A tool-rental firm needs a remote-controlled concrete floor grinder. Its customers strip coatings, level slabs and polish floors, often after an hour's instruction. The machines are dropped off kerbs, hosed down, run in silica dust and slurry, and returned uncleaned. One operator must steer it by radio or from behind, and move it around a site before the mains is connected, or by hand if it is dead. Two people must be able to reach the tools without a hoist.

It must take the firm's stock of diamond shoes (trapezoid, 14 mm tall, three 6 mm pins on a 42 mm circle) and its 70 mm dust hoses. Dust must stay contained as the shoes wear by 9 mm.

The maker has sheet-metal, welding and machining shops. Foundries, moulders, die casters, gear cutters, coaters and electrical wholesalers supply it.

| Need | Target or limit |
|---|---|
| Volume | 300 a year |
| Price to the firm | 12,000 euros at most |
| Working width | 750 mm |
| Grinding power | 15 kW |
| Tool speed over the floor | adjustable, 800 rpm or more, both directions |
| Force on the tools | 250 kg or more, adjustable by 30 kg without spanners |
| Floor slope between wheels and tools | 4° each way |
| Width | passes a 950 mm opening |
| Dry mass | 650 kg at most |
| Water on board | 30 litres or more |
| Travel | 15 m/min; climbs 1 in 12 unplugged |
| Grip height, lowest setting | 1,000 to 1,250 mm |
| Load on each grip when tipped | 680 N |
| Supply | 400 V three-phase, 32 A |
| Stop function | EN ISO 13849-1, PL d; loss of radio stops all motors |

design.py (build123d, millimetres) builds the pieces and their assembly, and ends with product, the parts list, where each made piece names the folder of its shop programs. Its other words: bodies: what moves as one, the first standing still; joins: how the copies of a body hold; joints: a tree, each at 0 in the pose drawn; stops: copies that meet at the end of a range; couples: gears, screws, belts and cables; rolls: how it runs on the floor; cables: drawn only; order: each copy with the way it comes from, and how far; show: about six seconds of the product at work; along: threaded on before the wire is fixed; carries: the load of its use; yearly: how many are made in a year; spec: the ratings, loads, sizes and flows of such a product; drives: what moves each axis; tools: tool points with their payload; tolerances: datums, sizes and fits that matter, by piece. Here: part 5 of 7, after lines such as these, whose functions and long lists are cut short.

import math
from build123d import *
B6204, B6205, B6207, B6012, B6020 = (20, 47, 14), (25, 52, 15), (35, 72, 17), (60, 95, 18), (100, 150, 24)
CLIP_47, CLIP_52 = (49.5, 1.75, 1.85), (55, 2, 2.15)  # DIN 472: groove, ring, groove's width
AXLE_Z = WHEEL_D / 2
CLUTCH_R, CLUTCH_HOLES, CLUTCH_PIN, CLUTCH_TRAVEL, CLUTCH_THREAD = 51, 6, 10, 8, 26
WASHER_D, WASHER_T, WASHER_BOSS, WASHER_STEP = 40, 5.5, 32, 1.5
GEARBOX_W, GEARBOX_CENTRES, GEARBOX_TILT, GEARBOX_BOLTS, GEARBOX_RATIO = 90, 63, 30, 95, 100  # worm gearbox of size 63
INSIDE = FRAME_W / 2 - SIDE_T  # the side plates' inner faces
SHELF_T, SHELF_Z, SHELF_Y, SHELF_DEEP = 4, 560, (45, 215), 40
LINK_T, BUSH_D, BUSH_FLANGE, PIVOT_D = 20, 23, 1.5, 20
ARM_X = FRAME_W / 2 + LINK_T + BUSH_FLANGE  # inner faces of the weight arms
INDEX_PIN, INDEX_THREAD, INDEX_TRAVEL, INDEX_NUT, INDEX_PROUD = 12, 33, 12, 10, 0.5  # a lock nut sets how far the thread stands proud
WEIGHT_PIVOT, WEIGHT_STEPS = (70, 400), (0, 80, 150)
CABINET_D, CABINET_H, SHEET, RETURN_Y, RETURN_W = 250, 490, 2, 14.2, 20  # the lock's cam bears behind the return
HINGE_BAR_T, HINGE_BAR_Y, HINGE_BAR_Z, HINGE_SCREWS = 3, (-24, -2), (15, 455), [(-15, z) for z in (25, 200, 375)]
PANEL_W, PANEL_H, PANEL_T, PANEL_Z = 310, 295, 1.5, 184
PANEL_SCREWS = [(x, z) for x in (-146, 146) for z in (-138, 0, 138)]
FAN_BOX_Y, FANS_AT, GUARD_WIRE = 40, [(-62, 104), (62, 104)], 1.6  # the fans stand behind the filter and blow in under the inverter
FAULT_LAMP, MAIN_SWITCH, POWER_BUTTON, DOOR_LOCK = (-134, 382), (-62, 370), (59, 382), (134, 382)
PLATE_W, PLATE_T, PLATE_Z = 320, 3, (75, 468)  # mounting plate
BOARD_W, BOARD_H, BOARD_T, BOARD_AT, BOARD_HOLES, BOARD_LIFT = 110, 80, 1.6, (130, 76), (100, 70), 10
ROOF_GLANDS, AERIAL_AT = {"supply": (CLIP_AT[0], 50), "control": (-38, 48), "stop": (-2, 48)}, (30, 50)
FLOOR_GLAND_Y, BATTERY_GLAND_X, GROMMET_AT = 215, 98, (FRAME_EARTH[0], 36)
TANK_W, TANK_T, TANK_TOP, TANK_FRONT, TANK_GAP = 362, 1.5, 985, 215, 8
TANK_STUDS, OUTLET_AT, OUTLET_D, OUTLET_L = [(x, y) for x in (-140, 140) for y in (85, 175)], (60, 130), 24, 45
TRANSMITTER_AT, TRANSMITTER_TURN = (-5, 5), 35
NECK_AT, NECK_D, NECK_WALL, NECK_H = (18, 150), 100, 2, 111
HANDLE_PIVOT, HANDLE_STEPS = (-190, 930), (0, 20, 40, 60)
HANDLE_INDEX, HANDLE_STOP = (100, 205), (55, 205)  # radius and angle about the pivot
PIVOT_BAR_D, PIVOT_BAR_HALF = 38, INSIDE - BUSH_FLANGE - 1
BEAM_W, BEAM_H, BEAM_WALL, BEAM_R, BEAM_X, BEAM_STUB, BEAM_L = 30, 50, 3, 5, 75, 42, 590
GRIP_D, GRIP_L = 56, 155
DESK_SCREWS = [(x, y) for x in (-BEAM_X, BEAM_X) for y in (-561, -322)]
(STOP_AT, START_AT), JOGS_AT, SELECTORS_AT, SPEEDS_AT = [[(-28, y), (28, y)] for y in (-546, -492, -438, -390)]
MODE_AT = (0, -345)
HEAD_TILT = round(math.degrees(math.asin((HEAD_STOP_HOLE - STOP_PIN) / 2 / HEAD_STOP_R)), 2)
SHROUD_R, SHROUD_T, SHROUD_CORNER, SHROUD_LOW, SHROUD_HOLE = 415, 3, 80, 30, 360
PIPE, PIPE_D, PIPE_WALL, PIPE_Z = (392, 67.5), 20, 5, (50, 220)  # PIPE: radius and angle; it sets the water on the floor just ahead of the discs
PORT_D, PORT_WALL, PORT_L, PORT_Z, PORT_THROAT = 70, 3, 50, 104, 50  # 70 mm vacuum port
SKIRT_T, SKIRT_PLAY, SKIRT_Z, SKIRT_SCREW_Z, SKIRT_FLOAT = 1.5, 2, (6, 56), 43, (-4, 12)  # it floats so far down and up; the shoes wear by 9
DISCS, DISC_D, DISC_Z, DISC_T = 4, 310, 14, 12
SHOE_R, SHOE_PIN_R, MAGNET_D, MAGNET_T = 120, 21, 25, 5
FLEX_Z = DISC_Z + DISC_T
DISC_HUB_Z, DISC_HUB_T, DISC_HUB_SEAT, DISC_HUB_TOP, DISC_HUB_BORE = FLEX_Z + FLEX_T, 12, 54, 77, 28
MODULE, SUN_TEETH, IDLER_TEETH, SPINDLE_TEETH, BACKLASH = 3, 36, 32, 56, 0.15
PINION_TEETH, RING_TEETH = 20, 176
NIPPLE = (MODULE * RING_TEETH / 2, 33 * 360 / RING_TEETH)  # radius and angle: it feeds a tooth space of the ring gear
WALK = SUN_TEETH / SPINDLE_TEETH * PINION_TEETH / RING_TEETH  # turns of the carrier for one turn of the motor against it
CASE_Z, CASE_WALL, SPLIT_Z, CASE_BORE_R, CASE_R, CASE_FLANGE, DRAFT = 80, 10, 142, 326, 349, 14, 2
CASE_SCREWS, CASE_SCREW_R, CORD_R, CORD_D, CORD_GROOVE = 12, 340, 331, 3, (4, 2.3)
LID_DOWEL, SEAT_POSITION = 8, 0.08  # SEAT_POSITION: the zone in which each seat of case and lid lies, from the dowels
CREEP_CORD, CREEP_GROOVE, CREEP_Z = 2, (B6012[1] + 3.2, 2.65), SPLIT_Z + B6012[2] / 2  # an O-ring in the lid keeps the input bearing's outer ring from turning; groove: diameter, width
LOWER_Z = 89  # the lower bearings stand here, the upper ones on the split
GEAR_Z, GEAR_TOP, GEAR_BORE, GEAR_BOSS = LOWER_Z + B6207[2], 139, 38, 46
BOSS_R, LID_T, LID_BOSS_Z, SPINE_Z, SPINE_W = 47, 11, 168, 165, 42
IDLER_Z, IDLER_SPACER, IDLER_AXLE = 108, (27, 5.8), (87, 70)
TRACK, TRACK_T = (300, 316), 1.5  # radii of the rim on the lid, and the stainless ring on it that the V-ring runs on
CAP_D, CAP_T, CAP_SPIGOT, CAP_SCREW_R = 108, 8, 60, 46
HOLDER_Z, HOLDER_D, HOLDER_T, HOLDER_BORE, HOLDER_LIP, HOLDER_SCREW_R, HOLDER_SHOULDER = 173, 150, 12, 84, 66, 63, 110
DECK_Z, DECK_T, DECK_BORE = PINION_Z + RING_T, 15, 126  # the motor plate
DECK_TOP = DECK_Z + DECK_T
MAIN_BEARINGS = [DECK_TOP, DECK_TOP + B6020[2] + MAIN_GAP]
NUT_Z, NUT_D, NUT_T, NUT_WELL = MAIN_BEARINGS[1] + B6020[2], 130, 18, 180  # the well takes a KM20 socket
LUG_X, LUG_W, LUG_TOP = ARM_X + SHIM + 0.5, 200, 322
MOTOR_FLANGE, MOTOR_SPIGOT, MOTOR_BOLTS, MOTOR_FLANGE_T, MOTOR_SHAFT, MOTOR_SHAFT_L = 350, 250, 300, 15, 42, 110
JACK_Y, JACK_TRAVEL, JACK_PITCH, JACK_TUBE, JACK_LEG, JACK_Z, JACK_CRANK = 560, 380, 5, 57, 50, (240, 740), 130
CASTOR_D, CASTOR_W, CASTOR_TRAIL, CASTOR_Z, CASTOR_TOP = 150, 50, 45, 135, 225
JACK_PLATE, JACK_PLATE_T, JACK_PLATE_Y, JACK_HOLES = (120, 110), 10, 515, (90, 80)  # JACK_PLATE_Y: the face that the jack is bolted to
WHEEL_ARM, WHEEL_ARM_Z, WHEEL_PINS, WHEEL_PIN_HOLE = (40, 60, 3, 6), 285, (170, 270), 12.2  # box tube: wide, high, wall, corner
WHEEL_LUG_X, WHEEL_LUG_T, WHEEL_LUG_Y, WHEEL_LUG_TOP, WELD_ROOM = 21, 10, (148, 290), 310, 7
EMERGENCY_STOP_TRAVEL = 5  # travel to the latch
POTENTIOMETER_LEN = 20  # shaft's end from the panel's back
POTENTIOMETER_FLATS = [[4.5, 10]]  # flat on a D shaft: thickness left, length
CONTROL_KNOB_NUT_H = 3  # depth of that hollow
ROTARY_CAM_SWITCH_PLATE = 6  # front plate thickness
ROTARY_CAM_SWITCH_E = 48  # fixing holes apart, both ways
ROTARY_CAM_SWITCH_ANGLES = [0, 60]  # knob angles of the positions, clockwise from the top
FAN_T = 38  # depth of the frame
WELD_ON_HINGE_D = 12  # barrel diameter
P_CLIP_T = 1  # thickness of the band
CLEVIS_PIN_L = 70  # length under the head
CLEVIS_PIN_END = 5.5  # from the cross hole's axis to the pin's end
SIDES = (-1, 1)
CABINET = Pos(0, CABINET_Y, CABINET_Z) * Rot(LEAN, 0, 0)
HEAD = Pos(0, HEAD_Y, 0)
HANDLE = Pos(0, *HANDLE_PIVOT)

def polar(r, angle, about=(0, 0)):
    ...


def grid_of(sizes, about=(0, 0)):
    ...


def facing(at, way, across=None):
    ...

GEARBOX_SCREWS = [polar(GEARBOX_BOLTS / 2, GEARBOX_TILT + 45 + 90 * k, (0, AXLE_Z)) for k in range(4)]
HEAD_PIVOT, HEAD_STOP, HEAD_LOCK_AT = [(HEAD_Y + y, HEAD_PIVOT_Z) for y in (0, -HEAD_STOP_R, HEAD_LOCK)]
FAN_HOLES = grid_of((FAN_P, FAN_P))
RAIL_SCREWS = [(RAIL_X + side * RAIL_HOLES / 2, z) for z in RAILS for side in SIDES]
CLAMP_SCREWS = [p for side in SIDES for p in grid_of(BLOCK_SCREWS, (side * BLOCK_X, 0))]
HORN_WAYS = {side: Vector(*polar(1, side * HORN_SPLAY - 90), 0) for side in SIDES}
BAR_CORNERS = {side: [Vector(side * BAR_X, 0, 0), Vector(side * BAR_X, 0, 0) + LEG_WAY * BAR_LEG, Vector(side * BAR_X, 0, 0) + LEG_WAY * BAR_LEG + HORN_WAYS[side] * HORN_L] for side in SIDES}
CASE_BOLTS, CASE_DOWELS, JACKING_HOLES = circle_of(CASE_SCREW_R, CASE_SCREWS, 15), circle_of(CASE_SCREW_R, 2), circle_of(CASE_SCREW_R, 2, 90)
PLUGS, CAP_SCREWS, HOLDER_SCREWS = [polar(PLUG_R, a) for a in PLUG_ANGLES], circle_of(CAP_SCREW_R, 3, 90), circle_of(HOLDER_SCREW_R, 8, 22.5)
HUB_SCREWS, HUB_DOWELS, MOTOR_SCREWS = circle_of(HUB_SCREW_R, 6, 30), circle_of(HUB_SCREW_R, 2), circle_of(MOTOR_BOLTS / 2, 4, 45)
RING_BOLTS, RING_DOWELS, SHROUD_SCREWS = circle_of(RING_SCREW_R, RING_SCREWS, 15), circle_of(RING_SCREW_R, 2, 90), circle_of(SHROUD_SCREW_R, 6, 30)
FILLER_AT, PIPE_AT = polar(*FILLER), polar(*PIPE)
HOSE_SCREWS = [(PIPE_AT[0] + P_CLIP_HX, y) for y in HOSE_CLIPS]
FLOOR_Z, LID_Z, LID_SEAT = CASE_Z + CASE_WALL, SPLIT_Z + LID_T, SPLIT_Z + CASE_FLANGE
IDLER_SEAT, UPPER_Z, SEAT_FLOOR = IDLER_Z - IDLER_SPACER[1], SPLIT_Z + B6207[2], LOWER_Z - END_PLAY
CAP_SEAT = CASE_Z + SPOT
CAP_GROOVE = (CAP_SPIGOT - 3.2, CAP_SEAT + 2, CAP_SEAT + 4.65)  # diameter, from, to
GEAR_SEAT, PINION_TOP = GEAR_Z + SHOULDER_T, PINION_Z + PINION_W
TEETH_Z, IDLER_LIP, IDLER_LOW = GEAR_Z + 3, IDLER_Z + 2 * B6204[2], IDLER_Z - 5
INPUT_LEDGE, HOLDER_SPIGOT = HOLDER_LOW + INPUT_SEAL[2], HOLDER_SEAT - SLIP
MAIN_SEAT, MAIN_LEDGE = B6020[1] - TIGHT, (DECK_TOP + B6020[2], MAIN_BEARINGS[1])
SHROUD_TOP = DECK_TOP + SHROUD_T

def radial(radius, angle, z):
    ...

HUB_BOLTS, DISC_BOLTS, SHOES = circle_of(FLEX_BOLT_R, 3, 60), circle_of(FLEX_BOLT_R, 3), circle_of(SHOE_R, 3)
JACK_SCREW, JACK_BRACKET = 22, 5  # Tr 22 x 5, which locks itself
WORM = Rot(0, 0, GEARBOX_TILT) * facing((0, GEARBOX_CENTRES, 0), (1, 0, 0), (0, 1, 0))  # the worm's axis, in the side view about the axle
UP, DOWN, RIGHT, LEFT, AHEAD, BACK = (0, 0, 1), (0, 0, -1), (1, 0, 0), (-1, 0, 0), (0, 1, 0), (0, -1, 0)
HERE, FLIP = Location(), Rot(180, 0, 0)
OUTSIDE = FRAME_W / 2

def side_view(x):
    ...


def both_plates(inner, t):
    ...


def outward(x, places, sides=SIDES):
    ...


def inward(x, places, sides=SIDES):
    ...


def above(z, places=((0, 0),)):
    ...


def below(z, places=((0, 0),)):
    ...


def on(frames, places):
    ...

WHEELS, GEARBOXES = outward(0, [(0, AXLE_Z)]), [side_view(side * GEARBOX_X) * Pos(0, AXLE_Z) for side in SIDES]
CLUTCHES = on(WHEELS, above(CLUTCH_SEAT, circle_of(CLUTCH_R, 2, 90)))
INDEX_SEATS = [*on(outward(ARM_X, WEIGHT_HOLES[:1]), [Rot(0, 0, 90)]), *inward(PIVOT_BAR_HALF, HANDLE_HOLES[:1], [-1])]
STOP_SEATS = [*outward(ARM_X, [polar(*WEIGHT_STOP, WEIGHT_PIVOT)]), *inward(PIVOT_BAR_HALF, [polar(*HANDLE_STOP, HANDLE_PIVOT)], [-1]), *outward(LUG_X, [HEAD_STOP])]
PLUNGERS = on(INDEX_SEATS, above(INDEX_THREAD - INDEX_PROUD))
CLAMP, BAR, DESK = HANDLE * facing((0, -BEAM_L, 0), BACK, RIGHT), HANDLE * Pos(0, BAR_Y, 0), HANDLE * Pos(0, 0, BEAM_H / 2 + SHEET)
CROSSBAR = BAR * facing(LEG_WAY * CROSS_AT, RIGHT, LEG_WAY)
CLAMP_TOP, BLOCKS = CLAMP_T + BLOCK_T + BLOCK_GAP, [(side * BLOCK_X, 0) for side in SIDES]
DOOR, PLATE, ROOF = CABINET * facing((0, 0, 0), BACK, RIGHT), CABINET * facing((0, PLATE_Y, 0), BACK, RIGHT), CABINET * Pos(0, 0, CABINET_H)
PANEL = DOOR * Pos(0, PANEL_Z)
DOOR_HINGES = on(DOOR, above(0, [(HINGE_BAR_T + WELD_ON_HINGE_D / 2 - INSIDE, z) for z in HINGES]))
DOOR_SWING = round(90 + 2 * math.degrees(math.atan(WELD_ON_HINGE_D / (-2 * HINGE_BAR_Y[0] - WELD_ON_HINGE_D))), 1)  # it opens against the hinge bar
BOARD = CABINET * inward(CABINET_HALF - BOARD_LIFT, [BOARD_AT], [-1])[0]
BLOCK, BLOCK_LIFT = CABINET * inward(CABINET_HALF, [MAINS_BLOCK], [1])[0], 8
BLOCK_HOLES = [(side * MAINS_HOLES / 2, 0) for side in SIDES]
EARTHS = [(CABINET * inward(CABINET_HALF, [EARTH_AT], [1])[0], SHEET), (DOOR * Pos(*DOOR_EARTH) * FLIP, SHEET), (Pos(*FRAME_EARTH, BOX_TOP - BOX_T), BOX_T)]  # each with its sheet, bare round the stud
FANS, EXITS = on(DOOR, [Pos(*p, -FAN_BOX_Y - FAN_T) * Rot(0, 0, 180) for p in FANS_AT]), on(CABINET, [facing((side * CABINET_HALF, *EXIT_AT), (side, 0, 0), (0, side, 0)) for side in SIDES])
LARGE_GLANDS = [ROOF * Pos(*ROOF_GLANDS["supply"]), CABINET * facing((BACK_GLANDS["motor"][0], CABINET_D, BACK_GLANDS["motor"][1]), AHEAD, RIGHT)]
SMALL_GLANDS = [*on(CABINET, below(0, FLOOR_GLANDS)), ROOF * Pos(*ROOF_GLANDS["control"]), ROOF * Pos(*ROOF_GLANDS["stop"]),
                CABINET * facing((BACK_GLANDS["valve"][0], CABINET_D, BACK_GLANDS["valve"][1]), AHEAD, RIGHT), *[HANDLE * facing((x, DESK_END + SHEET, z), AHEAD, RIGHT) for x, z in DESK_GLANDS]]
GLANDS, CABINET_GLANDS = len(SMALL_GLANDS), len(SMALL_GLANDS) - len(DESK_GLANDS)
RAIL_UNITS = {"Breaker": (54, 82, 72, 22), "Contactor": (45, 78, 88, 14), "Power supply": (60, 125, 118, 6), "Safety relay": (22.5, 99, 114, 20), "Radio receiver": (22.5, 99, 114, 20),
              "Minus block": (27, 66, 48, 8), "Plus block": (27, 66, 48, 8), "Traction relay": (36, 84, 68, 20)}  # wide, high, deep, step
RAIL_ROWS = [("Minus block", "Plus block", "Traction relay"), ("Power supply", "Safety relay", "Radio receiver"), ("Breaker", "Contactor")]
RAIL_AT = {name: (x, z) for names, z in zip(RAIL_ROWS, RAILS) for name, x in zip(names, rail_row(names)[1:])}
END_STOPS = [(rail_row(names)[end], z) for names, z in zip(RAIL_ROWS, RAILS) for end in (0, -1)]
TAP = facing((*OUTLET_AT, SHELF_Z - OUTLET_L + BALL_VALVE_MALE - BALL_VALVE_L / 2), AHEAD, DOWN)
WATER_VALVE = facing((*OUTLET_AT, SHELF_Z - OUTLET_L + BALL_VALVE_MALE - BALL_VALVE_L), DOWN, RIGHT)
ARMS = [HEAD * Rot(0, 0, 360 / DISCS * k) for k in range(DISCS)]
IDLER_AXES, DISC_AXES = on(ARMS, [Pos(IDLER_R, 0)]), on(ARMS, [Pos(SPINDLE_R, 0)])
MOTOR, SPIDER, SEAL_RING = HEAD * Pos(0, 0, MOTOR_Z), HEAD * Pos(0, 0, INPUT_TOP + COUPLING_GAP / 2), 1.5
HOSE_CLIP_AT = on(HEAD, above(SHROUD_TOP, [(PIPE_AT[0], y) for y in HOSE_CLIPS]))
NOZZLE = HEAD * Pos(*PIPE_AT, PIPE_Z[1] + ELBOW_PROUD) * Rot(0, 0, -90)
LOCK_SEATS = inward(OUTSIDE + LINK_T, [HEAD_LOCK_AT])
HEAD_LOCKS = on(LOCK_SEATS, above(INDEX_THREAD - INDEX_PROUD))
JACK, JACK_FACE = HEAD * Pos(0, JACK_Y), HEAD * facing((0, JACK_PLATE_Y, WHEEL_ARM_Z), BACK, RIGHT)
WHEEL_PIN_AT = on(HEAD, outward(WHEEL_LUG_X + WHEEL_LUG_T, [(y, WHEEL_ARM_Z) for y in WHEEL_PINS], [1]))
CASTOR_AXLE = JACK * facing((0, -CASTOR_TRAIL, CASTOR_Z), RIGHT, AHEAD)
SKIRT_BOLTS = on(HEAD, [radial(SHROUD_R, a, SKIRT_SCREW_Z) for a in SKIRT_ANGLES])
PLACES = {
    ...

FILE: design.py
    "Rail nut": on(PLATE, below(-PLATE_T, RAIL_SCREWS)),
    "Rail screw": on(PLATE, above(1, RAIL_SCREWS)),
    "End stop": on(PLATE, above(0, END_STOPS)),
    "Breaker": [PLATE * Pos(*RAIL_AT["Breaker"])],
    "Contactor": [PLATE * Pos(*RAIL_AT["Contactor"])],
    "Power supply": [PLATE * Pos(*RAIL_AT["Power supply"])],
    "Safety relay": [PLATE * Pos(*RAIL_AT["Safety relay"])],
    "Minus block": [PLATE * Pos(*RAIL_AT["Minus block"])],
    "Plus block": [PLATE * Pos(*RAIL_AT["Plus block"])],
    "Traction relay": [PLATE * Pos(*RAIL_AT["Traction relay"])],
    "Radio receiver": [PLATE * Pos(*RAIL_AT["Radio receiver"])],
    "Board standoff": on(BOARD, above(-BOARD_LIFT, grid_of(BOARD_HOLES))),
    "Control board": [BOARD],
    "Board screw": on(BOARD, above(BOARD_T, grid_of(BOARD_HOLES))),
    "Block standoff": on(BLOCK, above(0, BLOCK_HOLES)),
    "Mains block": on(BLOCK, above(BLOCK_LIFT)),
    "Block screw": on(BLOCK, above(BLOCK_LIFT + 4, BLOCK_HOLES)),
    "Earth stud": [at for at, t in EARTHS],
    "Earth washer": [at * Pos(0, 0, t) for at, t in EARTHS],
    "Earth nut": [at * Pos(0, 0, t + 1.6) for at, t in EARTHS],
    "Exit filter": EXITS,
    "Exit mat": EXITS,
    "Large gland": LARGE_GLANDS,
    "Large gland seal": LARGE_GLANDS,
    "Large gland dome": LARGE_GLANDS,
    "Large gland nut": LARGE_GLANDS,
    "Small gland": SMALL_GLANDS,
    "Small gland seal": SMALL_GLANDS,
    "Small gland dome": SMALL_GLANDS,
    "Small gland nut": SMALL_GLANDS,
    "Grommet": on(CABINET, above(SHEET, [GROMMET_AT])),
    "Aerial": [ROOF * Pos(*AERIAL_AT)],
    "Aerial nut": on(ROOF, below(-SHEET, [AERIAL_AT])),
    # door
    "Door": [CABINET],
    "Door seal": [CABINET],
    "Hinge bar": [CABINET * side_view(-INSIDE)],
    "Hinge screw": on(CABINET, inward(INSIDE - HINGE_BAR_T, HINGE_SCREWS, [-1])),
    "Hinge pin half": DOOR_HINGES,
    "Hinge ring": DOOR_HINGES,
    "Hinge socket half": DOOR_HINGES,
    "Louvre panel": [PANEL],
    "Filter mat": on(PANEL, below(-SHEET)),
    "Filter holder": on(PANEL, below(-SHEET)),
    "Fan box": [CABINET],
    "Panel nut": on(PANEL, below(-SHEET - 2 * PANEL_T, PANEL_SCREWS)),
    "Panel screw": on(PANEL, above(PANEL_T, PANEL_SCREWS)),
    "Fan frame": FANS,
    "Fan rotor": FANS,
    "Fan screw": on(FANS, above(FAN_T + PANEL_T, FAN_HOLES)),
    "Outlet guard": on(FANS, below(0)),
    "Guard screw": on(FANS, below(-GUARD_WIRE, FAN_HOLES)),
    "Lamp body": [DOOR * Pos(*FAULT_LAMP)],
    "Lamp lens": [DOOR * Pos(*FAULT_LAMP)],
    "Lamp nut": [DOOR * Pos(*FAULT_LAMP)],
    "Switch plate": [DOOR * Pos(*MAIN_SWITCH)],
    "Switch body": [DOOR * Pos(*MAIN_SWITCH)],
    "Switch knob": [DOOR * Pos(*MAIN_SWITCH)],
    "Switch screw": on(DOOR, above(ROTARY_CAM_SWITCH_PLATE - 2.5, grid_of((ROTARY_CAM_SWITCH_E, ROTARY_CAM_SWITCH_E), MAIN_SWITCH))),
    "Power button barrel": [DOOR * Pos(*POWER_BUTTON)],
    "Power button": [DOOR * Pos(*POWER_BUTTON)],
    "Power button nut": [DOOR * Pos(*POWER_BUTTON)],
    "Power button contacts": [DOOR * Pos(*POWER_BUTTON)],
    "Lock barrel": [DOOR * Pos(*DOOR_LOCK)],
    "Lock plug": [DOOR * Pos(*DOOR_LOCK)],
    "Lock cam": [DOOR * Pos(*DOOR_LOCK)],
    "Lock nut": [DOOR * Pos(*DOOR_LOCK)],
    # water
    "Tank back": [HERE],
    "Tank side": both_plates(TANK_W / 2 - TANK_T, TANK_T),
    "Tank top": [HERE],
    "Filler neck": above(TANK_TOP, [NECK_AT]),
    "Outlet socket": below(SHELF_Z, [OUTLET_AT]),
    "Tank stud": below(SHELF_Z, TANK_STUDS),
    "Tank washer": below(SHELF_Z - SHELF_T, TANK_STUDS),
    "Tank nut": below(SHELF_Z - SHELF_T - 1.6, TANK_STUDS),
    "Filler cap": above(TANK_TOP + NECK_H, [NECK_AT]),
    "Tap body": [TAP],
    "Tap handle": [TAP],
    "Water valve": [WATER_VALVE],
    "Nozzle": [NOZZLE],
    "Water pipe": on(HEAD, above(PIPE_Z[0], [PIPE_AT])),
    "Hose clip": HOSE_CLIP_AT,
    "Hose clip liner": HOSE_CLIP_AT,
    "Hose clip screw": on(HEAD, above(SHROUD_TOP + 2 * P_CLIP_T + 0.2, HOSE_SCREWS)),
    "Transmitter": [Pos(*TRANSMITTER_AT, TANK_TOP) * Rot(0, 0, TRANSMITTER_TURN)],
    # handle
    "Pivot bar": [HANDLE * side_view(0)],
    "Index lever": [HANDLE * side_view(-PIVOT_BAR_HALF) * Rot(0, 0, HANDLE_INDEX[1])],
    "Handle arm": [HANDLE * Pos(side * BEAM_X, 0) for side in SIDES],
    "Clamp saddle": [CLAMP],
    "Desk pan": [HANDLE],
    "Arm plug": [HANDLE * facing((side * BEAM_X, BEAM_STUB, 0), AHEAD, UP) for side in SIDES],
    "Handle bush": inward(INSIDE, [HANDLE_PIVOT]),
    "Handle pivot": outward(PIVOT_BAR_HALF, [HANDLE_PIVOT]),
    "Handle stop": on(STOP_SEATS[2:3], above(-INDEX_PROUD)),
    "Handle stop nut": on(STOP_SEATS[2:3], above(LINK_T)),
    "Handle plunger": PLUNGERS[2:],
    "Handle index pin": PLUNGERS[2:],
    "Handle plunger nut": on(INDEX_SEATS[2:], above(LINK_T)),
    "Clamp block": on(CLAMP, below(CLAMP_TOP, BLOCKS)),
    "Clamp screw": on(CLAMP, above(CLAMP_TOP, CLAMP_SCREWS)),
    "Handlebar": [BAR],
    "Crossbar": [CROSSBAR],
    "Grip": [BAR * facing(BAR_CORNERS[side][2], HORN_WAYS[side]) for side in SIDES],
    "Desk panel": [HANDLE],
    "Desk nut": on(DESK, above(-SHEET, DESK_SCREWS)),
    "Desk screw": on(DESK, above(0, DESK_SCREWS)),
    "Stop body": [DESK * Pos(*STOP_AT)],
    "Stop head": [DESK * Pos(*STOP_AT)],
    "Stop nut": [DESK * Pos(*STOP_AT)],
    "Stop contacts": [DESK * Pos(*STOP_AT)],
    "Start button barrel": [DESK * Pos(*START_AT)],
    "Start button": [DESK * Pos(*START_AT)],
    "Start button nut": [DESK * Pos(*START_AT)],
    "Start button contacts": [DESK * Pos(*START_AT)],
    "Selector head": on(DESK, above(0, SELECTORS_AT)),
    "Selector handle": on(DESK, above(0, SELECTORS_AT)),
    "Selector nut": on(DESK, above(0, SELECTORS_AT)),
    "Selector contacts": on(DESK, above(0, SELECTORS_AT)),
    "Jog head": on(DESK, above(0, JOGS_AT)),
    "Jog handle": on(DESK, above(0, JOGS_AT)),
    "Jog nut": on(DESK, above(0, JOGS_AT)),
    "Jog contacts": on(DESK, above(0, JOGS_AT)),
    "Mode head": on(DESK, above(0, [MODE_AT])),
    "Mode handle": on(DESK, above(0, [MODE_AT])),
    "Mode nut": on(DESK, above(0, [MODE_AT])),
    "Mode contacts": on(DESK, above(0, [MODE_AT])),
    "Potentiometer": on(DESK, above(-SHEET, SPEEDS_AT)),
    "Potentiometer shaft": on(DESK, above(-SHEET, SPEEDS_AT)),
    "Potentiometer nut": on(DESK, above(-SHEET, SPEEDS_AT)),
    "Speed knob": on(DESK, above(POTENTIOMETER_LEN - POTENTIOMETER_FLATS[0][1] - SHEET - CONTROL_KNOB_NUT_H, SPEEDS_AT)),
    # head, the part that stands still
    "Motor plate": [HEAD],
    "Head lug": on(HEAD, both_plates(LUG_X, LINK_T)),
    "Lug bush": inward(LUG_X, [HEAD_PIVOT]),
    "Head pivot": outward(OUTSIDE + LINK_T, [HEAD_PIVOT]),
    "Head shim": outward(OUTSIDE + LINK_T, [HEAD_PIVOT]),
    "Head stop": on(STOP_SEATS[3:], above(-INDEX_PROUD)),
    "Head stop nut": on(STOP_SEATS[3:], above(LINK_T)),
    "Lock plunger": HEAD_LOCKS,
    "Lock pin": on(HEAD_LOCKS, above(INDEX_TRAVEL)),
    "Lock plunger nut": on(LOCK_SEATS, above(LINK_T)),
    "Motor hub": [HEAD],
    "Hub screw": on(HEAD, below(DECK_Z, HUB_SCREWS)),
    "Hub dowel": on(HEAD, above(DECK_Z + 1, HUB_DOWELS)),
    "Main bearing inner ring": on(HEAD, [Pos(0, 0, z) for z in MAIN_BEARINGS]),
    "Main bearing outer ring": on(HEAD, [Pos(0, 0, z) for z in MAIN_BEARINGS]),
    "Main spacer": on(HEAD, above(MAIN_LEDGE[0])),
    "Ring gear": [HEAD],
    "Ring screw": on(HEAD, above(DECK_TOP, RING_BOLTS)),
    "Ring dowel": on(HEAD, above(DECK_TOP - 31, RING_DOWELS)),
    "Ring seal": on(HEAD, above(HOLDER_Z + TRACK_T)),
    "Grease nipple": on(HEAD, above(DECK_TOP, [polar(*NIPPLE)])),
    "Shroud": [HEAD],
    "Shroud screw": on(HEAD, above(SHROUD_TOP, SHROUD_SCREWS)),
    "Access plug": on(HEAD, above(SHROUD_TOP, [FILLER_AT])),
    "Vacuum port": [HEAD * radial(SHROUD_R, -90, PORT_Z)],
    "Skirt": [HEAD],
    "Skirt lip": [HEAD],
    "Skirt screw": SKIRT_BOLTS,
    "Skirt nut": on(SKIRT_BOLTS, below(-SHROUD_T - 0.04)),
    "Main motor": [MOTOR],
    "Motor cowl": [MOTOR],
    "Motor shaft": [MOTOR],
    "Motor screw": on(MOTOR, above(MOTOR_FLANGE_T, MOTOR_SCREWS)),
    "Coupling hub": [SPIDER, SPIDER * FLIP],
    "Coupling spider": [SPIDER],
    "Coupling key": [HEAD],
    # transport wheel
    "Wheel lug": on(HEAD, both_plates(WHEEL_LUG_X, WHEEL_LUG_T)),
    "Wheel arm": on(HEAD, above(WHEEL_ARM_Z)),
    "Wheel pin": WHEEL_PIN_AT,
    "Pin washer": on(WHEEL_PIN_AT, below(-2 * (WHEEL_LUG_X + WHEEL_LUG_T) - 0.2)),
    "Pin clip": on(WHEEL_PIN_AT, above(CLEVIS_PIN_END - CLEVIS_PIN_L)),
    "Jack plate": [JACK_FACE],
    "Jack screw": on(JACK_FACE, below(-JACK_BRACKET, grid_of(JACK_HOLES))),
    "Jack nut": on(JACK_FACE, above(JACK_PLATE_T, grid_of(JACK_HOLES))),
    "Jack tube": on(JACK, above(JACK_Z[0])),
    "Jack crank": on(JACK, above(JACK_Z[1])),
    "Jack leg": [JACK],
    "Castor fork": [JACK],
    "Castor wheel": [CASTOR_AXLE],
    # carrier
    "Gear case": [HEAD],
    "Case lid": [HEAD],
    "Track ring": on(HEAD, above(HOLDER_Z)),
    "Lid seal": on(HEAD, above(SPLIT_Z - CORD_GROOVE[1] + CORD_D / 2)),
    "Lid screw": on(HEAD, above(LID_SEAT, CASE_BOLTS)),
    "Lid dowel": on(HEAD, above(SPLIT_Z - 12, CASE_DOWELS)),
    "Centre cap": [HEAD],
    "Cap seal": on(HEAD, above(sum(CAP_GROOVE[1:]) / 2)),
    "Cap screw": on(HEAD, below(CAP_SEAT - CAP_T, CAP_SCREWS)),
    "Plug seal": on(HEAD, below(CAP_SEAT, PLUGS) + above(LID_BOSS_Z, [FILLER_AT])),
    "Oil plug": on(HEAD, below(CAP_SEAT - SEAL_RING, PLUGS)),

    "Filler plug": on(HEAD, above(LID_BOSS_Z + SEAL_RING, [FILLER_AT])),
    "Carrier holder": [HEAD],
    "Holder screw": on(HEAD, above(HOLDER_Z + HOLDER_T, HOLDER_SCREWS)),
    "Holder nut": on(HEAD, above(NUT_Z)),
    "Input shaft": [HEAD],
    "Sun key": [HEAD],
    "Sun gear": [HEAD],
    "Pilot bearing inner ring": on(HEAD, above(LOWER_Z)),
    "Pilot bearing outer ring": on(HEAD, above(LOWER_Z)),
    "Input bearing inner ring": on(HEAD, above(SPLIT_Z)),
    "Input bearing outer ring": on(HEAD, above(SPLIT_Z)),
    "Anti-creep O-ring": on(HEAD, above(CREEP_Z)),
    "Input seal": on(HEAD, below(INPUT_LEDGE)),
    "Idler axle": on(IDLER_AXES, above(IDLER_AXLE[0])),
    "Idler spacer": on(IDLER_AXES, above(IDLER_SEAT) + above(IDLER_LIP)),
    "Idler gear": on(IDLER_AXES, [Rot(0, 0, 180 / IDLER_TEETH)]),
    "Idler bearing inner ring": on(IDLER_AXES, above(IDLER_Z) + above(IDLER_Z + B6204[2])),
    "Idler bearing outer ring": on(IDLER_AXES, above(IDLER_Z) + above(IDLER_Z + B6204[2])),
    "Idler circlip": on(IDLER_AXES, above(IDLER_Z - CLIP_47[1])),
    "Spindle": DISC_AXES,
    "Hub key": DISC_AXES,
    "Gear key": DISC_AXES,
    "Pinion key": DISC_AXES,
    "Spindle gear": DISC_AXES,
    "Spindle bearing inner ring": on(DISC_AXES, above(LOWER_Z) + above(SPLIT_Z)),
    "Spindle bearing outer ring": on(DISC_AXES, above(LOWER_Z) + above(SPLIT_Z)),
    "Spindle seal": on(DISC_AXES, above(CASE_Z) + below(LID_BOSS_Z)),
    "Carrier pinion": DISC_AXES,
    "Pinion circlip": on(DISC_AXES, above(PINION_TOP)),
    # grinding discs
    "Disc hub": DISC_AXES,
    "Spindle washer": on(DISC_AXES, below(DISC_HUB_SEAT)),
    "Spindle screw": on(DISC_AXES, below(DISC_HUB_SEAT - WASHER_T)),
    "Disc spring": on(DISC_AXES, above(FLEX_Z)),
    "Flexible disc": on(DISC_AXES, above(FLEX_Z)),
    "Disc sleeve": on(DISC_AXES, above(FLEX_Z, HUB_BOLTS + DISC_BOLTS)),
    "Tool plate": on(DISC_AXES, above(DISC_Z)),
    "Hub bolt": on(DISC_AXES, below(FLEX_Z, HUB_BOLTS)),
    "Disc bolt": on(DISC_AXES, above(DISC_HUB_Z, DISC_BOLTS)),
    "Shoe magnet": on(DISC_AXES, above(DISC_Z, SHOES)),
    "Magnet screw": on(DISC_AXES, below(DISC_Z, SHOES)),
    "Diamond shoe": on(DISC_AXES, [Rot(0, 0, 120 * k) * Pos(SHOE_R, 0, DISC_Z) for k in range(3)]),
}


# ---------------------------------------------------------------- words for the product
S355 = "structural steel S355"
S235, DC01, C45, SS304, IRON, A356, AL5052 = "mild steel S235", "steel DC01", "steel C45", "stainless steel 304", "cast iron", "aluminium A356", "aluminium 5052-H32"
ALLOY, GEAR_STEEL, SPRING_STEEL, BEARING_STEEL, BOLT_STEEL = "alloy steel 42CrMo4", "case-hardening steel 16MnCr5", "spring steel", "bearing steel 100Cr6", "alloy steel 42CrMo4"
NBR, BUSH = "rubber NBR", "steel-backed bronze and PTFE"
BLACK, BLACKENED, ZINC, STAINLESS = "#17181a paint", "blackened steel", "zinc steel", "stainless steel"
MAIN_MOTOR = "three-phase motor IEC 160L B5, 400 V 15 kW 1460 rpm, IP55, with thermistor"
WHEEL_DRIVE = "worm gearbox size 63, 100:1, bore 28, with brushless motor 24 V 400 W, Hall sensors and spring brake"
RING_PLUNGER, KNOB_PLUNGER = "index plunger M20x1.5, pin 12, travel 12, with pull ring", "index plunger M16x1.5, pin 10, travel 8, with rest position"
LONG_BUSH, LONG_PIVOT, FLANGE_BOLT = "flanged composite bush 20 x 23 x 21.5", "shoulder screw 20 x 25, M16, 12.9", "serrated flange bolt DIN 6921 M10 x 30, 10.9, self-locking"
STOP_SCREW, FAN_UNIT = "set screw ISO 4028 M20x1.5 x 40, dog point, 45H", "axial fan 120 x 120 x 38, 24 V 7 W, 185 m3/h"
SMALL_SHIM, LARGE_SHIM = "shim washer 6.4 x 18 x 1, steel", "shim ring 20 x 28 x 1, steel, DIN 988"
END_SCREW = "cap screw ISO 4762 M10 x 25, 10.9, with thread-locking patch DIN 267-28"  # wheels and discs turn both ways
CABLE_CLAMP, HOSE_CLIP = "cable clamp DIN 3015-1 size 4, with elastomer insert 19 and cover plate", "rubber-lined P-clip 12 mm, band 15, M6"
LOCK_PLUNGER = "index plunger M20x1.5, pin 12, travel 12, with rest position"
JACK_UNIT = "bolt-on trailer jack with lead screw Tr 22 x 5, travel 380, swivel castor 150 x 50, 350 kg"
JOG_SWITCH, MODE_SWITCH = "panel selector switch 22 mm, 3 positions, spring return, 2 NO", "panel selector switch 22 mm, 2 positions, maintained, 3 NO"
EXIT_UNIT, DISTRIBUTOR = "snap-in exit filter 150 x 150 for a 125 cut-out, with louvres and mat, IP54", "rail distribution block 1-pole 80 A, 7 ways, finger-safe"


def made(folder, material, finish, **more):
    return {"folder": folder, "material": material, "finish": finish, **more}


def bought(name, material, finish, grams, **more):
    return {"bought": name, "material": material, "finish": finish, "grams": grams, **more}


def thread(d, pitch, end, start=0, male=True, at=(0, 0)):
    return {"male": male, "d": d, "pitch": pitch, "from": [*at, start], "to": [*at, end]}


def gearbox_threads(side):
    return [thread(8, 1.25, side * (GEARBOX_W / 2 - 16), side * GEARBOX_W / 2, False, (y, z - AXLE_Z)) for y, z in GEARBOX_SCREWS]


def seat_tolerances(bores, dowel, z):
    """Seats that are bored in one set-up with the dowel holes, measured from the split face and from those holes at height z."""
    return {"datums": [[*polar(CASE_SCREW_R, 30), SPLIT_Z], *[[x, y + dowel / 2, z] for x, y in CASE_DOWELS]],
            "features": [{"at": [*p, low + 3], "size": "H7", "position": SEAT_POSITION} for places, d, low, high in bores for p in places]}


def every(*names):
    return [f"{name}-{n + 1}" for name in names for n in range(len(PLACES[name]))]


def share(k, shares, *names):
    """The copies that belong to one side, or to one disc."""
    return [copy for name in names for n, copy in enumerate(every(name)) if n * shares // len(PLACES[name]) == k]


def joined(how, hosts, *names):
    """Each host with its share of the copies of those names."""
    hosts = every(hosts) if isinstance(hosts, str) else hosts
    return [[copy, host, how] for k, host in enumerate(hosts) for copy in share(k, len(hosts), *names)]


def spot(frame, at=(0, 0, 0)):
    return [round(v, 2) for v in (frame * Pos(*at)).position]


def way(frame, along=UP):
    return [round(v, 5) for v in (frame * Pos(*Vector(along))).position - frame.position]


def joint(name, on_body, moves, frame, along=UP, kind="hinge", **more):
    return {"name": name, "type": kind, "on": on_body, "moves": moves, "at": spot(frame), "axis": way(frame, along), **more}


def put(copies, source=None, travel=60, **more):
    return {"put": every(copies) if isinstance(copies, str) else copies, **({"from": list(source), "travel": travel} if source else {}), **more}


def along_axes(name, travel=60, back=False):
    """Steps that bring each copy in along its own z axis."""
    ways = {}
    for copy, place in zip(every(name), PLACES[name]):
        ways.setdefault(tuple(way(place, DOWN if back else UP)), []).append(copy)
    return [put(copies, source, travel) for source, copies in ways.items()]


def group(name, steps, source=None, travel=60, **more):
    return [{"group": name, "steps": steps}, put(["@" + name], source, travel, **more)]


def rings(name, k=0, shares=1):
    return share(k, shares, name + " inner ring", name + " outer ring")


HANDS, ARM_NUMBERS = ("left", "right"), range(DISCS)
SELECTORS = {"travel": ("Jog", 0), "steering": ("Jog", 1), "direction": ("Selector", 0), "water": ("Selector", 1), "mode": ("Mode", 0)}  # kind and copy
DESK_CONTROLS = ["Stop body", "Stop nut", "Stop contacts", *[f"{kind} {part}" for kind in ("Jog", "Selector", "Mode") for part in ("head", "nut", "contacts")], "Potentiometer", "Potentiometer nut"]
SPEED_KNOBS, FAN_PARTS = ("travel speed knob", "speed knob"), ["Fan frame", "Fan rotor", "Fan screw", "Outlet guard", "Guard screw"]
POWER, START = [[f"{name} button{part}" for part in (" barrel", "", " nut", " contacts")] for name in ("Power", "Start")]
LARGE_GLAND, SMALL_GLAND = ["Large gland", "Large gland seal", "Large gland dome"], ["Small gland", "Small gland seal", "Small gland dome"]
DISC = ["Tool plate", "Shoe magnet", "Magnet screw", "Flexible disc", "Disc sleeve", "Disc bolt", "Disc spring", "Hub bolt", "Diamond shoe"]
JACK_PARTS = ["Jack tube", "Jack crank", "Jack leg", "Castor fork", "Castor wheel"]
BODIES = {
    "frame": every("Side plate"),
    **{f"{hand} axle": share(k, 2, "Worm wheel", "Axle", "Axle key", "Flange key", "Drive flange", "Inner spacer", "Wheel bearing inner ring", "Axle washer", "Axle screw") for k, hand in enumerate(HANDS)},
    **{f"{hand} rotor": share(k, 2, "Worm and rotor") for k, hand in enumerate(HANDS)},
    **{f"{hand} wheel": share(k, 2, "Rim", "Tyre", "Outer spacer", "Wheel bearing outer ring", "Wheel circlip", "Clutch plunger") for k, hand in enumerate(HANDS)},
    **{f"clutch pin {n + 1}": [copy] for n, copy in enumerate(every("Clutch pin"))},
    **{f"{hand} weight": share(k, 2, "Weight arm", "Weight", "Weight screw", "Arm bush", "Arm stop", "Arm stop nut", "Weight plunger", "Weight plunger nut") for k, hand in enumerate(HANDS)},
    **{f"{hand} weight pin": share(k, 2, "Weight index pin") for k, hand in enumerate(HANDS)},
    "door": every("Door", "Door seal", "Hinge socket half", "Louvre panel", "Filter mat", "Filter holder", "Fan box", *FAN_PARTS, "Panel nut", "Panel screw", "Lamp body", "Lamp lens", "Lamp nut",
                  "Switch plate", "Switch body", "Switch screw", "Lock barrel", "Lock nut", *POWER) + share(1, 3, "Earth stud", "Earth washer", "Earth nut"),
    "lock": every("Lock plug", "Lock cam"),
    "switch knob": every("Switch knob"),
    "tap": every("Tap handle"),
    "handle": every("Pivot bar", "Index lever", "Handle arm", "Clamp saddle", "Desk pan", "Arm plug", "Handle pivot", "Handle stop", "Handle stop nut", "Handle plunger", "Handle plunger nut",
                    "Clamp block", "Clamp screw", "Handlebar", "Crossbar", "Grip", "Desk panel", "Desk nut", "Desk screw", *DESK_CONTROLS, *START)
    + [copy for k in range(CABINET_GLANDS, GLANDS) for copy in share(k, GLANDS, *SMALL_GLAND, "Small gland nut")],
    "handle pin": every("Handle index pin"),
    "stop button": every("Stop head"),
    **{f"{name} selector": [f"{kind} handle-{k + 1}"] for name, (kind, k) in SELECTORS.items()},
    **{name: share(k, 2, "Potentiometer shaft", "Speed knob") for k, name in enumerate(SPEED_KNOBS)},
    "head": every("Motor plate", "Head lug", "Lug bush", "Head stop", "Head stop nut", "Motor hub", "Hub screw", "Hub dowel", "Main bearing outer ring", "Ring gear", "Ring screw", "Ring dowel",
                  "Ring seal", "Grease nipple", "Shroud", "Shroud screw", "Access plug", "Vacuum port", "Skirt screw", "Skirt nut", "Water pipe", "Nozzle", "Hose clip", "Hose clip liner", "Hose clip screw",
                  "Main motor", "Motor cowl", "Motor screw", "Wheel lug", "Wheel arm", "Jack plate", "Jack screw", "Jack nut", "Jack tube"),
    "skirt": every("Skirt", "Skirt lip"),
    **{f"wheel pin {k + 1}": share(k, 2, "Wheel pin", "Pin washer", "Pin clip") for k in range(2)},
    **{f"{hand} lock pin": share(k, 2, "Lock pin") for k, hand in enumerate(HANDS)},
    **{name.lower(): every(name) for name in JACK_PARTS[1:]},
    "main shaft": every("Motor shaft", "Coupling hub", "Coupling spider", "Coupling key", "Input shaft", "Sun key", "Sun gear", "Pilot bearing inner ring", "Input bearing inner ring"),
    "carrier": every("Gear case", "Case lid", "Track ring", "Filler plug", "Main spacer", "Lid seal", "Lid screw", "Lid dowel", "Centre cap", "Cap seal", "Cap screw", "Plug seal", "Oil plug", "Carrier holder", "Holder screw", "Holder nut",
                     "Main bearing inner ring", "Pilot bearing outer ring", "Input bearing outer ring", "Anti-creep O-ring", "Input seal", "Idler axle", "Idler spacer", "Idler bearing inner ring", "Spindle bearing outer ring", "Spindle seal"),
    **{f"idler {k + 1}": share(k, DISCS, "Idler gear", "Idler bearing outer ring", "Idler circlip") for k in ARM_NUMBERS},
    **{f"disc {k + 1}": share(k, DISCS, "Spindle", "Hub key", "Gear key", "Pinion key", "Spindle gear", "Spindle bearing inner ring", "Carrier pinion", "Pinion circlip", "Disc hub", "Spindle washer",
                              "Spindle screw", *DISC) for k in ARM_NUMBERS},
}

JOINS = [
    *[[copy, plate, "weld"] for copy in every("Battery box", "Tank shelf", "Tie tube") for plate in every("Side plate")],
    ["Cable bracket-1", "Side plate-2", "weld"],
    *joined("press", "Side plate", "Link dowel"),
    *joined("press", "Battery box", "Strap nut"),
    *joined("press", "Rear cover", "Cover nut"),
    *joined("glue", "Rear cover", "Cover shim"),
    *joined("glue", "Cabinet shell", "Cabinet shim"),
    *joined("press", "Mounting plate", "Inverter nut", "Rail nut"),
    *joined("press", "Cabinet floor", "Driver nut"),
    *joined("overmould", "Rim", "Tyre"),
    *joined("press", "Weight arm", "Arm bush"),
    *joined("weld", "Cabinet shell", "Cabinet roof", "Cabinet floor"),
    *joined("press", "Cabinet shell", "Cabinet nut", "Plate nut", "Board standoff", "Block standoff"),
    *joined("press", ["Cabinet shell-1", "Door-1", "Battery box-1"], "Earth stud"),
    *[[f"{name}-1", f"Rail-{k + 1}", "snap"] for k, names in enumerate(RAIL_ROWS) for name in names],
    *joined("snap", "Rail", "End stop"),
    *joined("snap", "Cabinet shell", "Exit filter"),
    *joined("snap", "Cabinet floor", "Grommet"),
    *joined("weld", "Hinge bar", "Hinge pin half"),
    *joined("weld", "Door", "Hinge socket half"),
    *joined("glue", "Door", "Door seal"),
    *joined("press", "Fan box", "Panel nut"),
    *joined("weld", "Tank back", "Tank side", "Tank top", "Outlet socket", "Tank stud"),
    *joined("weld", "Tank top", "Tank side", "Filler neck"),
    *joined("press", "Filler neck", "Filler cap"),
    *joined("rests", "Tank top", "Transmitter"),
    *joined("weld", "Pivot bar", "Index lever", "Handle arm"),
    *joined("weld", "Clamp saddle", "Handle arm"),
    *joined("weld", "Desk pan", "Handle arm"),
    *joined("press", "Handle arm", "Arm plug"),
    *joined("stake", "Handle arm", "Desk nut"),
    *joined("press", "Side plate", "Handle bush"),
    *joined("clamp", "Handlebar", "Clamp block"),
    *joined("weld", "Handlebar", "Crossbar"),
    *joined("press", "Handlebar", "Grip"),
    *joined("press", "Potentiometer shaft", "Speed knob"),
    *[join for kind in ("Jog", "Selector", "Mode") for join in joined("press", kind + " head", kind + " contacts")],  # they clip on
    *joined("weld", "Motor plate", "Head lug", "Wheel lug"),
    *joined("weld", "Wheel arm", "Jack plate"),
    *joined("clamp", "Wheel pin", "Pin clip"),
    *joined("press", "Motor hub", "Main bearing outer ring"),
    *joined("press", ["Input shaft-1", "Motor shaft-1"], "Coupling hub"),
    *joined("glue", "Case lid", "Track ring"),
    *joined("press", "Motor plate", "Access plug"),
    *joined("press", "Head lug", "Lug bush"),
    *joined("press", "Ring gear", "Ring seal"),
    *joined("press", "Motor plate", "Hub dowel", "Ring dowel"),
    *joined("weld", "Shroud", "Vacuum port", "Water pipe"),
    *joined("press", "Skirt", "Skirt lip"),
    *joined("press", "Gear case", "Lid dowel", "Idler axle"),
    *[[copy, "Case lid-1" if n % 2 else "Gear case-1", "press"] for n, copy in enumerate(every("Spindle seal"))],
    *[[copy, "Gear case-1", "press"] for copy in every("Spindle bearing outer ring")[::2] + every("Pilot bearing outer ring")],  # the upper bearings slide in the lid
    *joined("press", "Carrier holder", "Input seal"),
    *joined("press", "Input shaft", "Sun gear", "Pilot bearing inner ring", "Input bearing inner ring"),
    *joined("press", "Spindle", "Spindle gear", "Spindle bearing inner ring"),
    *joined("press", "Idler axle", "Idler bearing inner ring"),
    *joined("press", "Idler gear", "Idler bearing outer ring"),
    *joined("press", "Rim", "Wheel bearing outer ring"),
    *joined("press", "Flexible disc", "Disc sleeve"),
    *joined("magnet", "Shoe magnet", "Diamond shoe"),
]

JOINTS = [
    *[joint(f"{hand} drive", "frame", f"{hand} axle", GEARBOXES[k], DOWN) for k, hand in enumerate(HANDS)],
    *[joint(f"{hand} motor", "frame", f"{hand} rotor", GEARBOXES[k] * WORM) for k, hand in enumerate(HANDS)],
    *[joint(f"{hand} freewheel", f"{hand} axle", f"{hand} wheel", GEARBOXES[k], DOWN, after={f"clutch {2 * k + n}": CLUTCH_TRAVEL for n in (1, 2)},
            holds_by=[f"Clutch pin-{2 * k + 1}", f"Drive flange-{k + 1}"]) for k, hand in enumerate(HANDS)],
    *[joint(f"clutch {n + 1}", f"{HANDS[n // 2]} wheel", f"clutch pin {n + 1}", at, kind="slide", range=[0, CLUTCH_TRAVEL], holds_by=[f"Clutch pin-{n + 1}", f"Clutch plunger-{n + 1}"]) for n, at in enumerate(CLUTCHES)],
    *[joint(f"{hand} weight", "frame", f"{hand} weight", Pos(SIDES[k] * ARM_X, *WEIGHT_PIVOT), RIGHT, range=[0, WEIGHT_STEPS[-1]], after={f"{hand} weight index": INDEX_TRAVEL},
            holds_by=[f"Weight index pin-{k + 1}", f"Head link-{k + 1}"]) for k, hand in enumerate(HANDS)],
    *[joint(f"{hand} weight index", f"{hand} weight", f"{hand} weight pin", PLUNGERS[k], kind="slide", range=[0, INDEX_TRAVEL]) for k, hand in enumerate(HANDS)],
    joint("handle", "frame", "handle", HANDLE, LEFT, range=[0, HANDLE_STEPS[-1]], after={"handle index": INDEX_TRAVEL}, holds_by=["Handle index pin-1", "Side plate-1"]),
    joint("handle index", "handle", "handle pin", PLUNGERS[2], kind="slide", range=[0, INDEX_TRAVEL]),
    joint("emergency stop", "handle", "stop button", DESK * Pos(*STOP_AT), DOWN, "slide", range=[0, EMERGENCY_STOP_TRAVEL]),
    *[joint(f"{name} selector", "handle", f"{name} selector", PLACES[kind + " handle"][k], range=[0, 90] if kind == "Mode" else [-45, 45]) for name, (kind, k) in SELECTORS.items()],
    *[joint(name, "handle", name, DESK * Pos(*at), range=[-150, 150]) for name, at in zip(SPEED_KNOBS, SPEEDS_AT)],
    joint("door", "frame", "door", DOOR_HINGES[0] * Pos(0, 0, WELD_ON_HINGE_D / 2), BACK, range=[0, DOOR_SWING], after={"door lock": 90}, holds_by=["Lock cam-1", "Cabinet shell-1"]),  # opened, it lifts off its pins
    joint("door lock", "door", "lock", DOOR * Pos(*DOOR_LOCK), range=[0, 90]),
    joint("main switch", "door", "switch knob", DOOR * Pos(*MAIN_SWITCH), DOWN, range=ROTARY_CAM_SWITCH_ANGLES),
    joint("water tap", "frame", "tap", TAP, range=[0, 90]),
    joint("head tilt", "frame", "head", Pos(0, *HEAD_PIVOT), RIGHT, range=[-HEAD_TILT, HEAD_TILT], holds_by="load"),  # a flat floor holds it level; it swings when the machine is tipped back, or the floor slopes
    *[joint(f"{hand} head lock", "frame", f"{hand} lock pin", HEAD_LOCKS[k], DOWN, "slide", range=[0, INDEX_TRAVEL], holds_by=[f"Lock pin-{k + 1}", f"Lock plunger-{k + 1}"]) for k, hand in enumerate(HANDS)],
    joint("skirt", "head", "skirt", HEAD * Pos(0, 0, SKIRT_SCREW_Z), kind="slide", range=list(SKIRT_FLOAT), holds_by="load"),  # the floor carries it; it drops when the head is lifted
    *[joint(f"wheel pin {k + 1}", "head", f"wheel pin {k + 1}", at) for k, at in enumerate(WHEEL_PIN_AT)],
    joint("jack", "head", "jack leg", JACK * Pos(0, 0, JACK_Z[0]), DOWN, "slide", range=[0, JACK_TRAVEL], holds_by=["Jack leg-1", "Jack crank-1"]),
    joint("jack crank", "head", "jack crank", JACK * Pos(0, 0, JACK_Z[1])),
    joint("castor swivel", "jack leg", "castor fork", JACK * Pos(0, 0, CASTOR_TOP)),
    joint("castor wheel", "castor fork", "castor wheel", CASTOR_AXLE),
    joint("main motor", "head", "main shaft", MOTOR),
    joint("carrier", "head", "carrier", HEAD * Pos(0, 0, DECK_TOP)),
    *[joint(f"idler {k + 1}", "carrier", f"idler {k + 1}", IDLER_AXES[k] * Pos(0, 0, IDLER_Z)) for k in ARM_NUMBERS],
    *[joint(f"disc {k + 1}", "carrier", f"disc {k + 1}", DISC_AXES[k] * Pos(0, 0, GEAR_Z)) for k in ARM_NUMBERS],
]

COUPLES = [
    *[{"follows": f"{hand} motor", "drive": f"{hand} drive", "ratio": GEARBOX_RATIO, "between": share(k, 2, "Worm and rotor", "Worm wheel"), "unit": True} for k, hand in enumerate(HANDS)],
    *[{"follows": f"idler {k + 1}", "drive": "main motor", "ratio": -SUN_TEETH / IDLER_TEETH / (1 - WALK), "between": [f"Idler gear-{k + 1}", "Sun gear-1"], "planet": True} for k in ARM_NUMBERS],
    *[{"follows": f"disc {k + 1}", "drive": f"idler {k + 1}", "ratio": -IDLER_TEETH / SPINDLE_TEETH, "between": share(k, DISCS, "Spindle gear", "Idler gear")} for k in ARM_NUMBERS],
    {"follows": "jack crank", "drive": "jack", "ratio": 360 / JACK_PITCH, "between": ["Jack crank-1", "Jack leg-1"], "unit": True},
    {"follows": "carrier", "drive": "disc 1", "ratio": -PINION_TEETH / RING_TEETH, "between": ["Ring gear-1", "Carrier pinion-1"], "planet": True},
]

# ---- order of assembly
OUT_OF_DOOR, UP_THE_LEAN, DOWN_THE_LEAN = way(DOOR), way(CABINET), way(CABINET, DOWN)


def wheel_steps(k):
    out, inside, mine = (SIDES[k], 0, 0), (-SIDES[k], 0, 0), lambda *names: share(k, 2, *names)
    spacers, washers, screws = mine("Inner spacer"), mine("Axle washer"), mine("Axle screw")
    return [*group(f"{HANDS[k]} axle", [put(mine("Axle")), put(mine("Axle key", "Flange key"), AHEAD, 20)], out, 140),
            put(washers[:1], inside, 20), put(screws[:1], inside, 40), put(mine("Drive flange"), out, 120), put(spacers[:1], out, 90),
            *group(f"{HANDS[k]} wheel", [put(mine("Rim")), put(mine("Tyre"), out, 0, in_place="poured"),  # pressed and cured on the rim
                                         put(rings("Wheel bearing", 2 * k + 1, 4), inside, 90), put(spacers[1:] + mine("Outer spacer"), inside, 70),
                                         put(rings("Wheel bearing", 2 * k, 4), inside, 50), put(mine("Wheel circlip"), inside, 30)], out, 100),
            put(washers[1:], out, 40), put(screws[1:], out, 50), put(mine("Clutch plunger", "Clutch pin"), out, 110)]


def weight_steps(k):
    out, inside, mine = (SIDES[k], 0, 0), (-SIDES[k], 0, 0), lambda *names: share(k, 2, *names)
    return [*group(f"{HANDS[k]} weight", [put(mine("Weight arm")), put(mine("Arm bush"), inside, 30), put(mine("Weight"), out), put(mine("Weight screw"), inside, 50)], out, 60),
            put(mine("Arm shim"), out, 20), put(mine("Arm pivot"), out), put(mine("Arm stop"), out), put(mine("Arm stop nut"), out, 20),
            *group(f"{HANDS[k]} plunger", [put(mine("Weight plunger", "Weight index pin")), put(mine("Weight plunger nut"), inside, 50)], out)]


def round_about(copies, *moves):
    """A step whose way in has several moves: each a direction and a length, from its place outward."""
    return put(copies, path=[[round(length * v, 3) for v in source] for source, length in moves])


def gland_steps(names, k, shares, frame, *way_out):
    return [put(share(k, shares, *names), way(frame), 30), round_about(share(k, shares, names[0] + " nut"), (way(frame, DOWN), 15), *way_out)]


def control_steps(frame, front, *rear):
    return [put(front, way(frame), 60), *[put(copies, way(frame, DOWN), 45) for copies in rear]]


def disc_steps(k):
    mine = lambda *names: share(k, DISCS, *names)
    return group(f"disc {k + 1}", [put(mine("Flexible disc")), put(mine("Disc sleeve"), UP, 30), put(mine("Tool plate"), DOWN, 20), put(mine("Disc bolt"), UP, 40), put(mine("Shoe magnet"), DOWN, 15),
                                   put(mine("Magnet screw"), DOWN, 20), put(mine("Disc spring"), UP, 30)], DOWN)


CABINET_STEPS = [
    put("Cabinet shell"), *along_axes("Cabinet nut", 20), *along_axes("Plate nut", 20), *along_axes("Board standoff", 20, True), *along_axes("Block standoff", 20, True), put(["Earth stud-1"], RIGHT, 25),
    *group("floor", [put("Cabinet floor"), put("Driver nut", DOWN_THE_LEAN, 15)], DOWN_THE_LEAN), put("Cabinet roof", UP_THE_LEAN), *along_axes("Cabinet shim", 10),
    put("Grommet", UP_THE_LEAN, 15), *gland_steps(LARGE_GLAND, 0, 2, LARGE_GLANDS[0], (LEFT, 15), (DOWN_THE_LEAN, 15), (OUT_OF_DOOR, 90)), *gland_steps(LARGE_GLAND, 1, 2, LARGE_GLANDS[1]),
    *[step for k, at in enumerate(SMALL_GLANDS[:CABINET_GLANDS]) for step in gland_steps(SMALL_GLAND, k, GLANDS, at)], put("Aerial", UP_THE_LEAN, 20), put("Aerial nut", DOWN_THE_LEAN, 15),
    round_about("Wheel driver", (UP_THE_LEAN, 25), (LEFT, 10), (OUT_OF_DOOR, 200)), round_about("Driver screw", (UP_THE_LEAN, 45), (LEFT, 10), (OUT_OF_DOOR, 200)),
    *group("mounting plate", [put("Mounting plate"), put(every("Inverter nut", "Rail nut"), way(DOOR, DOWN), 15), put(every("Inverter", "Rail"), OUT_OF_DOOR), put(every("Inverter screw", "Rail screw"), OUT_OF_DOOR, 190),
                              *[put(name, OUT_OF_DOOR, 130) for name in (*RAIL_UNITS, "End stop")]], OUT_OF_DOOR, 260),
    put("Plate screw", OUT_OF_DOOR, 260), round_about("Control board", (RIGHT, 20), (OUT_OF_DOOR, 200)), round_about("Board screw", (RIGHT, 28), (OUT_OF_DOOR, 200)),
    put("Mains block", LEFT, 20), put("Block screw", LEFT, 50), *[round_about([copy], (LEFT, 18), (UP_THE_LEAN, 25), (LEFT, 10), (OUT_OF_DOOR, 150)) for copy in ("Earth washer-1", "Earth nut-1")]]
DOOR_STEPS = [
    put("Door"), put("Hinge socket half", OUT_OF_DOOR, 20), put(["Earth stud-2"], OUT_OF_DOOR, 25), put(["Earth washer-2"], way(DOOR, DOWN), 20), put(["Earth nut-2"], way(DOOR, DOWN), 20), put("Door seal", way(DOOR, DOWN), 20),
    *group("filter", [put("Fan box"), put("Panel nut", way(DOOR, DOWN), 20), put(every("Fan frame", "Fan rotor"), way(DOOR, DOWN), 20), put("Fan screw", OUT_OF_DOOR, 50), put("Outlet guard", way(DOOR, DOWN), 10),
                      put("Guard screw", way(DOOR, DOWN), 20), put("Filter holder", OUT_OF_DOOR, 20), put("Filter mat", OUT_OF_DOOR, 20)], way(DOOR, DOWN), 30),
    put("Louvre panel", OUT_OF_DOOR, 20), put("Panel screw", OUT_OF_DOOR, 20),
    *control_steps(DOOR, every("Lamp body", "Lamp lens"), every("Lamp nut")), *control_steps(DOOR, every(*POWER[:2]), every(POWER[2]), every(POWER[3])),
    *control_steps(DOOR, every("Switch plate", "Switch knob"), every("Switch body")), put("Switch screw", OUT_OF_DOOR, 20),
    *control_steps(DOOR, every("Lock barrel", "Lock plug"), every("Lock nut"), every("Lock cam"))]
TANK_STEPS = [put("Tank back"), put(["Tank side-1"], LEFT, 20), put(["Tank side-2"], RIGHT, 20), put("Tank top", UP, 20), put("Filler neck", UP, 20), put(every("Outlet socket", "Tank stud"), DOWN, 20)]
HANDLE_STEPS_OF_ASSEMBLY = [
    put("Pivot bar"), put(["Handle arm-1"], LEFT, 140), put(["Handle arm-2"], RIGHT, 140), put("Index lever", LEFT, 30), put("Clamp saddle", BACK, 20), put("Desk pan", DOWN), put("Arm plug", AHEAD, 30), put("Desk nut", UP, 20),
    *group("desk", [put("Desk panel"), *control_steps(DESK, every("Stop body", "Stop head"), every("Stop nut"), every("Stop contacts")),
                    *control_steps(DESK, every(*START[:2]), every(START[2]), every(START[3])),
                    *[step for kind in ("Jog", "Selector", "Mode") for step in control_steps(DESK, every(kind + " head", kind + " handle"), every(kind + " nut"), every(kind + " contacts"))],
                    put(every("Potentiometer", "Potentiometer shaft"), DOWN, 30), put("Potentiometer nut", UP, 25), put("Speed knob", UP, 25),
                    *[step for k in range(CABINET_GLANDS, GLANDS) for step in gland_steps(SMALL_GLAND, k, GLANDS, SMALL_GLANDS[k])]], UP, 80),
    put("Desk screw", UP, 25), *group("handlebar", [put("Handlebar"), put("Crossbar", way(CROSSBAR, AHEAD), 60, turn={"at": spot(CROSSBAR), "axis": way(CROSSBAR, AHEAD), "angle": 22}),
                                                    *along_axes("Grip", GRIP_L + 10)], BACK, 30),
    put("Clamp block", BACK, 30), put("Clamp screw", BACK, 70)]
CARRIER_STEPS = [
    put("Gear case"), put("Idler axle", UP), put(every("Idler spacer")[::2], UP),
    *[step for k in ARM_NUMBERS for step in group(f"idler {k + 1}", [put(share(k, DISCS, "Idler gear")), put(rings("Idler bearing", 2 * k + 1, 2 * DISCS), DOWN, 40), put(rings("Idler bearing", 2 * k, 2 * DISCS), DOWN, 30),
                                                                      put(share(k, DISCS, "Idler circlip"), DOWN, 15)], UP, 70)],
    put(every("Idler spacer")[1::2], UP, 30),
    *[step for k in ARM_NUMBERS for step in group(f"spindle {k + 1}", [put(share(k, DISCS, "Spindle")), put(share(k, DISCS, "Gear key"), way(ARMS[k], RIGHT), 20), put(share(k, DISCS, "Spindle gear"), UP, 90),
                                                                        put(rings("Spindle bearing", 2 * k, 2 * DISCS), DOWN), put(rings("Spindle bearing", 2 * k + 1, 2 * DISCS), UP)], UP, 110)],
    *group("input shaft", [put("Input shaft"), put("Sun key", RIGHT, 20), put("Sun gear", DOWN), put(rings("Pilot bearing"), DOWN, 30), put(rings("Input bearing"), UP, 90)], UP, 80),
    put(every("Lid seal", "Lid dowel"), UP, 30), *group("lid", [put("Case lid"), put("Track ring", UP, 10), put("Anti-creep O-ring", DOWN, 15)], UP, 100), put("Lid screw", UP, 40),
    put(every("Spindle seal")[::2], DOWN, 40), put(every("Spindle seal")[1::2], UP, 70), put("Coupling key", RIGHT, 20), put(every("Plug seal")[2:], UP, 15), put("Filler plug", UP, 85),
    *[put(share(k, DISCS, "Pinion key"), way(ARMS[k], RIGHT), 10) for k in ARM_NUMBERS], put("Carrier pinion", UP, 30), put("Pinion circlip", UP, 15),
    *group("holder", [put("Carrier holder"), put("Input seal", DOWN, 20)], UP, 80), put("Holder screw", UP, 180),
    *group("cap", [put("Centre cap"), put("Cap seal", UP, 15)], DOWN, 20), put("Cap screw", DOWN, 30), put(every("Plug seal")[:2], DOWN, 15), put("Oil plug", DOWN, 25),
    *[put(share(k, DISCS, "Hub key"), way(ARMS[k], RIGHT), 10) for k in ARM_NUMBERS], put("Disc hub", DOWN, 40), put("Spindle washer", DOWN, 20), put("Spindle screw", DOWN, 40),
    *[step for k in ARM_NUMBERS for step in disc_steps(k)], put("Hub bolt", DOWN, 50)]
HEAD_STEPS = [
    *CARRIER_STEPS,
    *group("motor plate", [put("Motor plate"), put(every("Head lug", "Wheel lug"), UP, 20), *along_axes("Lug bush", 30), put(every("Hub dowel", "Ring dowel"), UP, 40),
                           *group("hub", [put("Motor hub"), put(rings("Main bearing", 0, 2), DOWN, 30)], UP, 30),
                           put("Hub screw", DOWN, 45), put("Ring gear", DOWN, 30), put("Ring screw", UP, 45), put("Ring seal", DOWN, 30), put("Grease nipple", UP, 15)], UP, 170),
    put("Main spacer", UP, 130), put(rings("Main bearing", 1, 2), UP, 80), put("Holder nut", UP, 50), put(["Coupling hub-1"], UP, 190), put("Coupling spider", UP, 140),
    *group("shroud", [put("Shroud"), put("Vacuum port", BACK, 20), put("Water pipe", UP, 200), put("Nozzle", UP, 20), *group("skirt", [put("Skirt"), put("Skirt lip", DOWN, 20)], DOWN, 40),
                      *along_axes("Skirt screw", 25), *along_axes("Skirt nut", 20)], UP, 380),
    put("Shroud screw", UP, 25), put("Access plug", UP, 20), put(every("Hose clip", "Hose clip liner"), UP, 20), put("Hose clip screw", UP, 25),
    *group("motor", [put(every("Main motor", "Motor cowl", "Motor shaft")), put(["Coupling hub-2"], DOWN, 60)], UP, 140),
    *[round_about([copy], (UP, 38), ((*polar(1, 45 + 90 * k), 0), 80)) for k, copy in enumerate(every("Motor screw"))], put("Diamond shoe", DOWN, 20)]
JACK_STEPS = [put("Wheel arm"), put("Jack plate", AHEAD, 20), put(every(*JACK_PARTS), AHEAD, 20), put("Jack screw", AHEAD, 40), put("Jack nut", BACK, 25)]
ORDER = [
    put(["Side plate-1"]), *group("battery box", [put("Battery box"), put(every("Strap nut") + ["Earth stud-3"], DOWN, 20)], RIGHT, 20),
    put(every("Tank shelf", "Tie tube"), RIGHT, 20), put(["Side plate-2"], RIGHT, 20), put("Cable bracket", LEFT, 20), *along_axes("Handle bush", 25),
    put(["Earth washer-3"], UP, 20), put(["Earth nut-3"], UP, 20), *along_axes("Link dowel", 35),
    *[put([f"{hand.title()} gearbox-1", *share(k, 2, "Worm wheel", "Worm and rotor", "Wheel motor", "Wheel brake")], (-SIDES[k], 0, 0), 6, path=[[-6 * SIDES[k], 0, 0], [0, 0, -320]]) for k, hand in enumerate(HANDS)],
    *along_axes("Gearbox screw", 35), *wheel_steps(0), *wheel_steps(1),
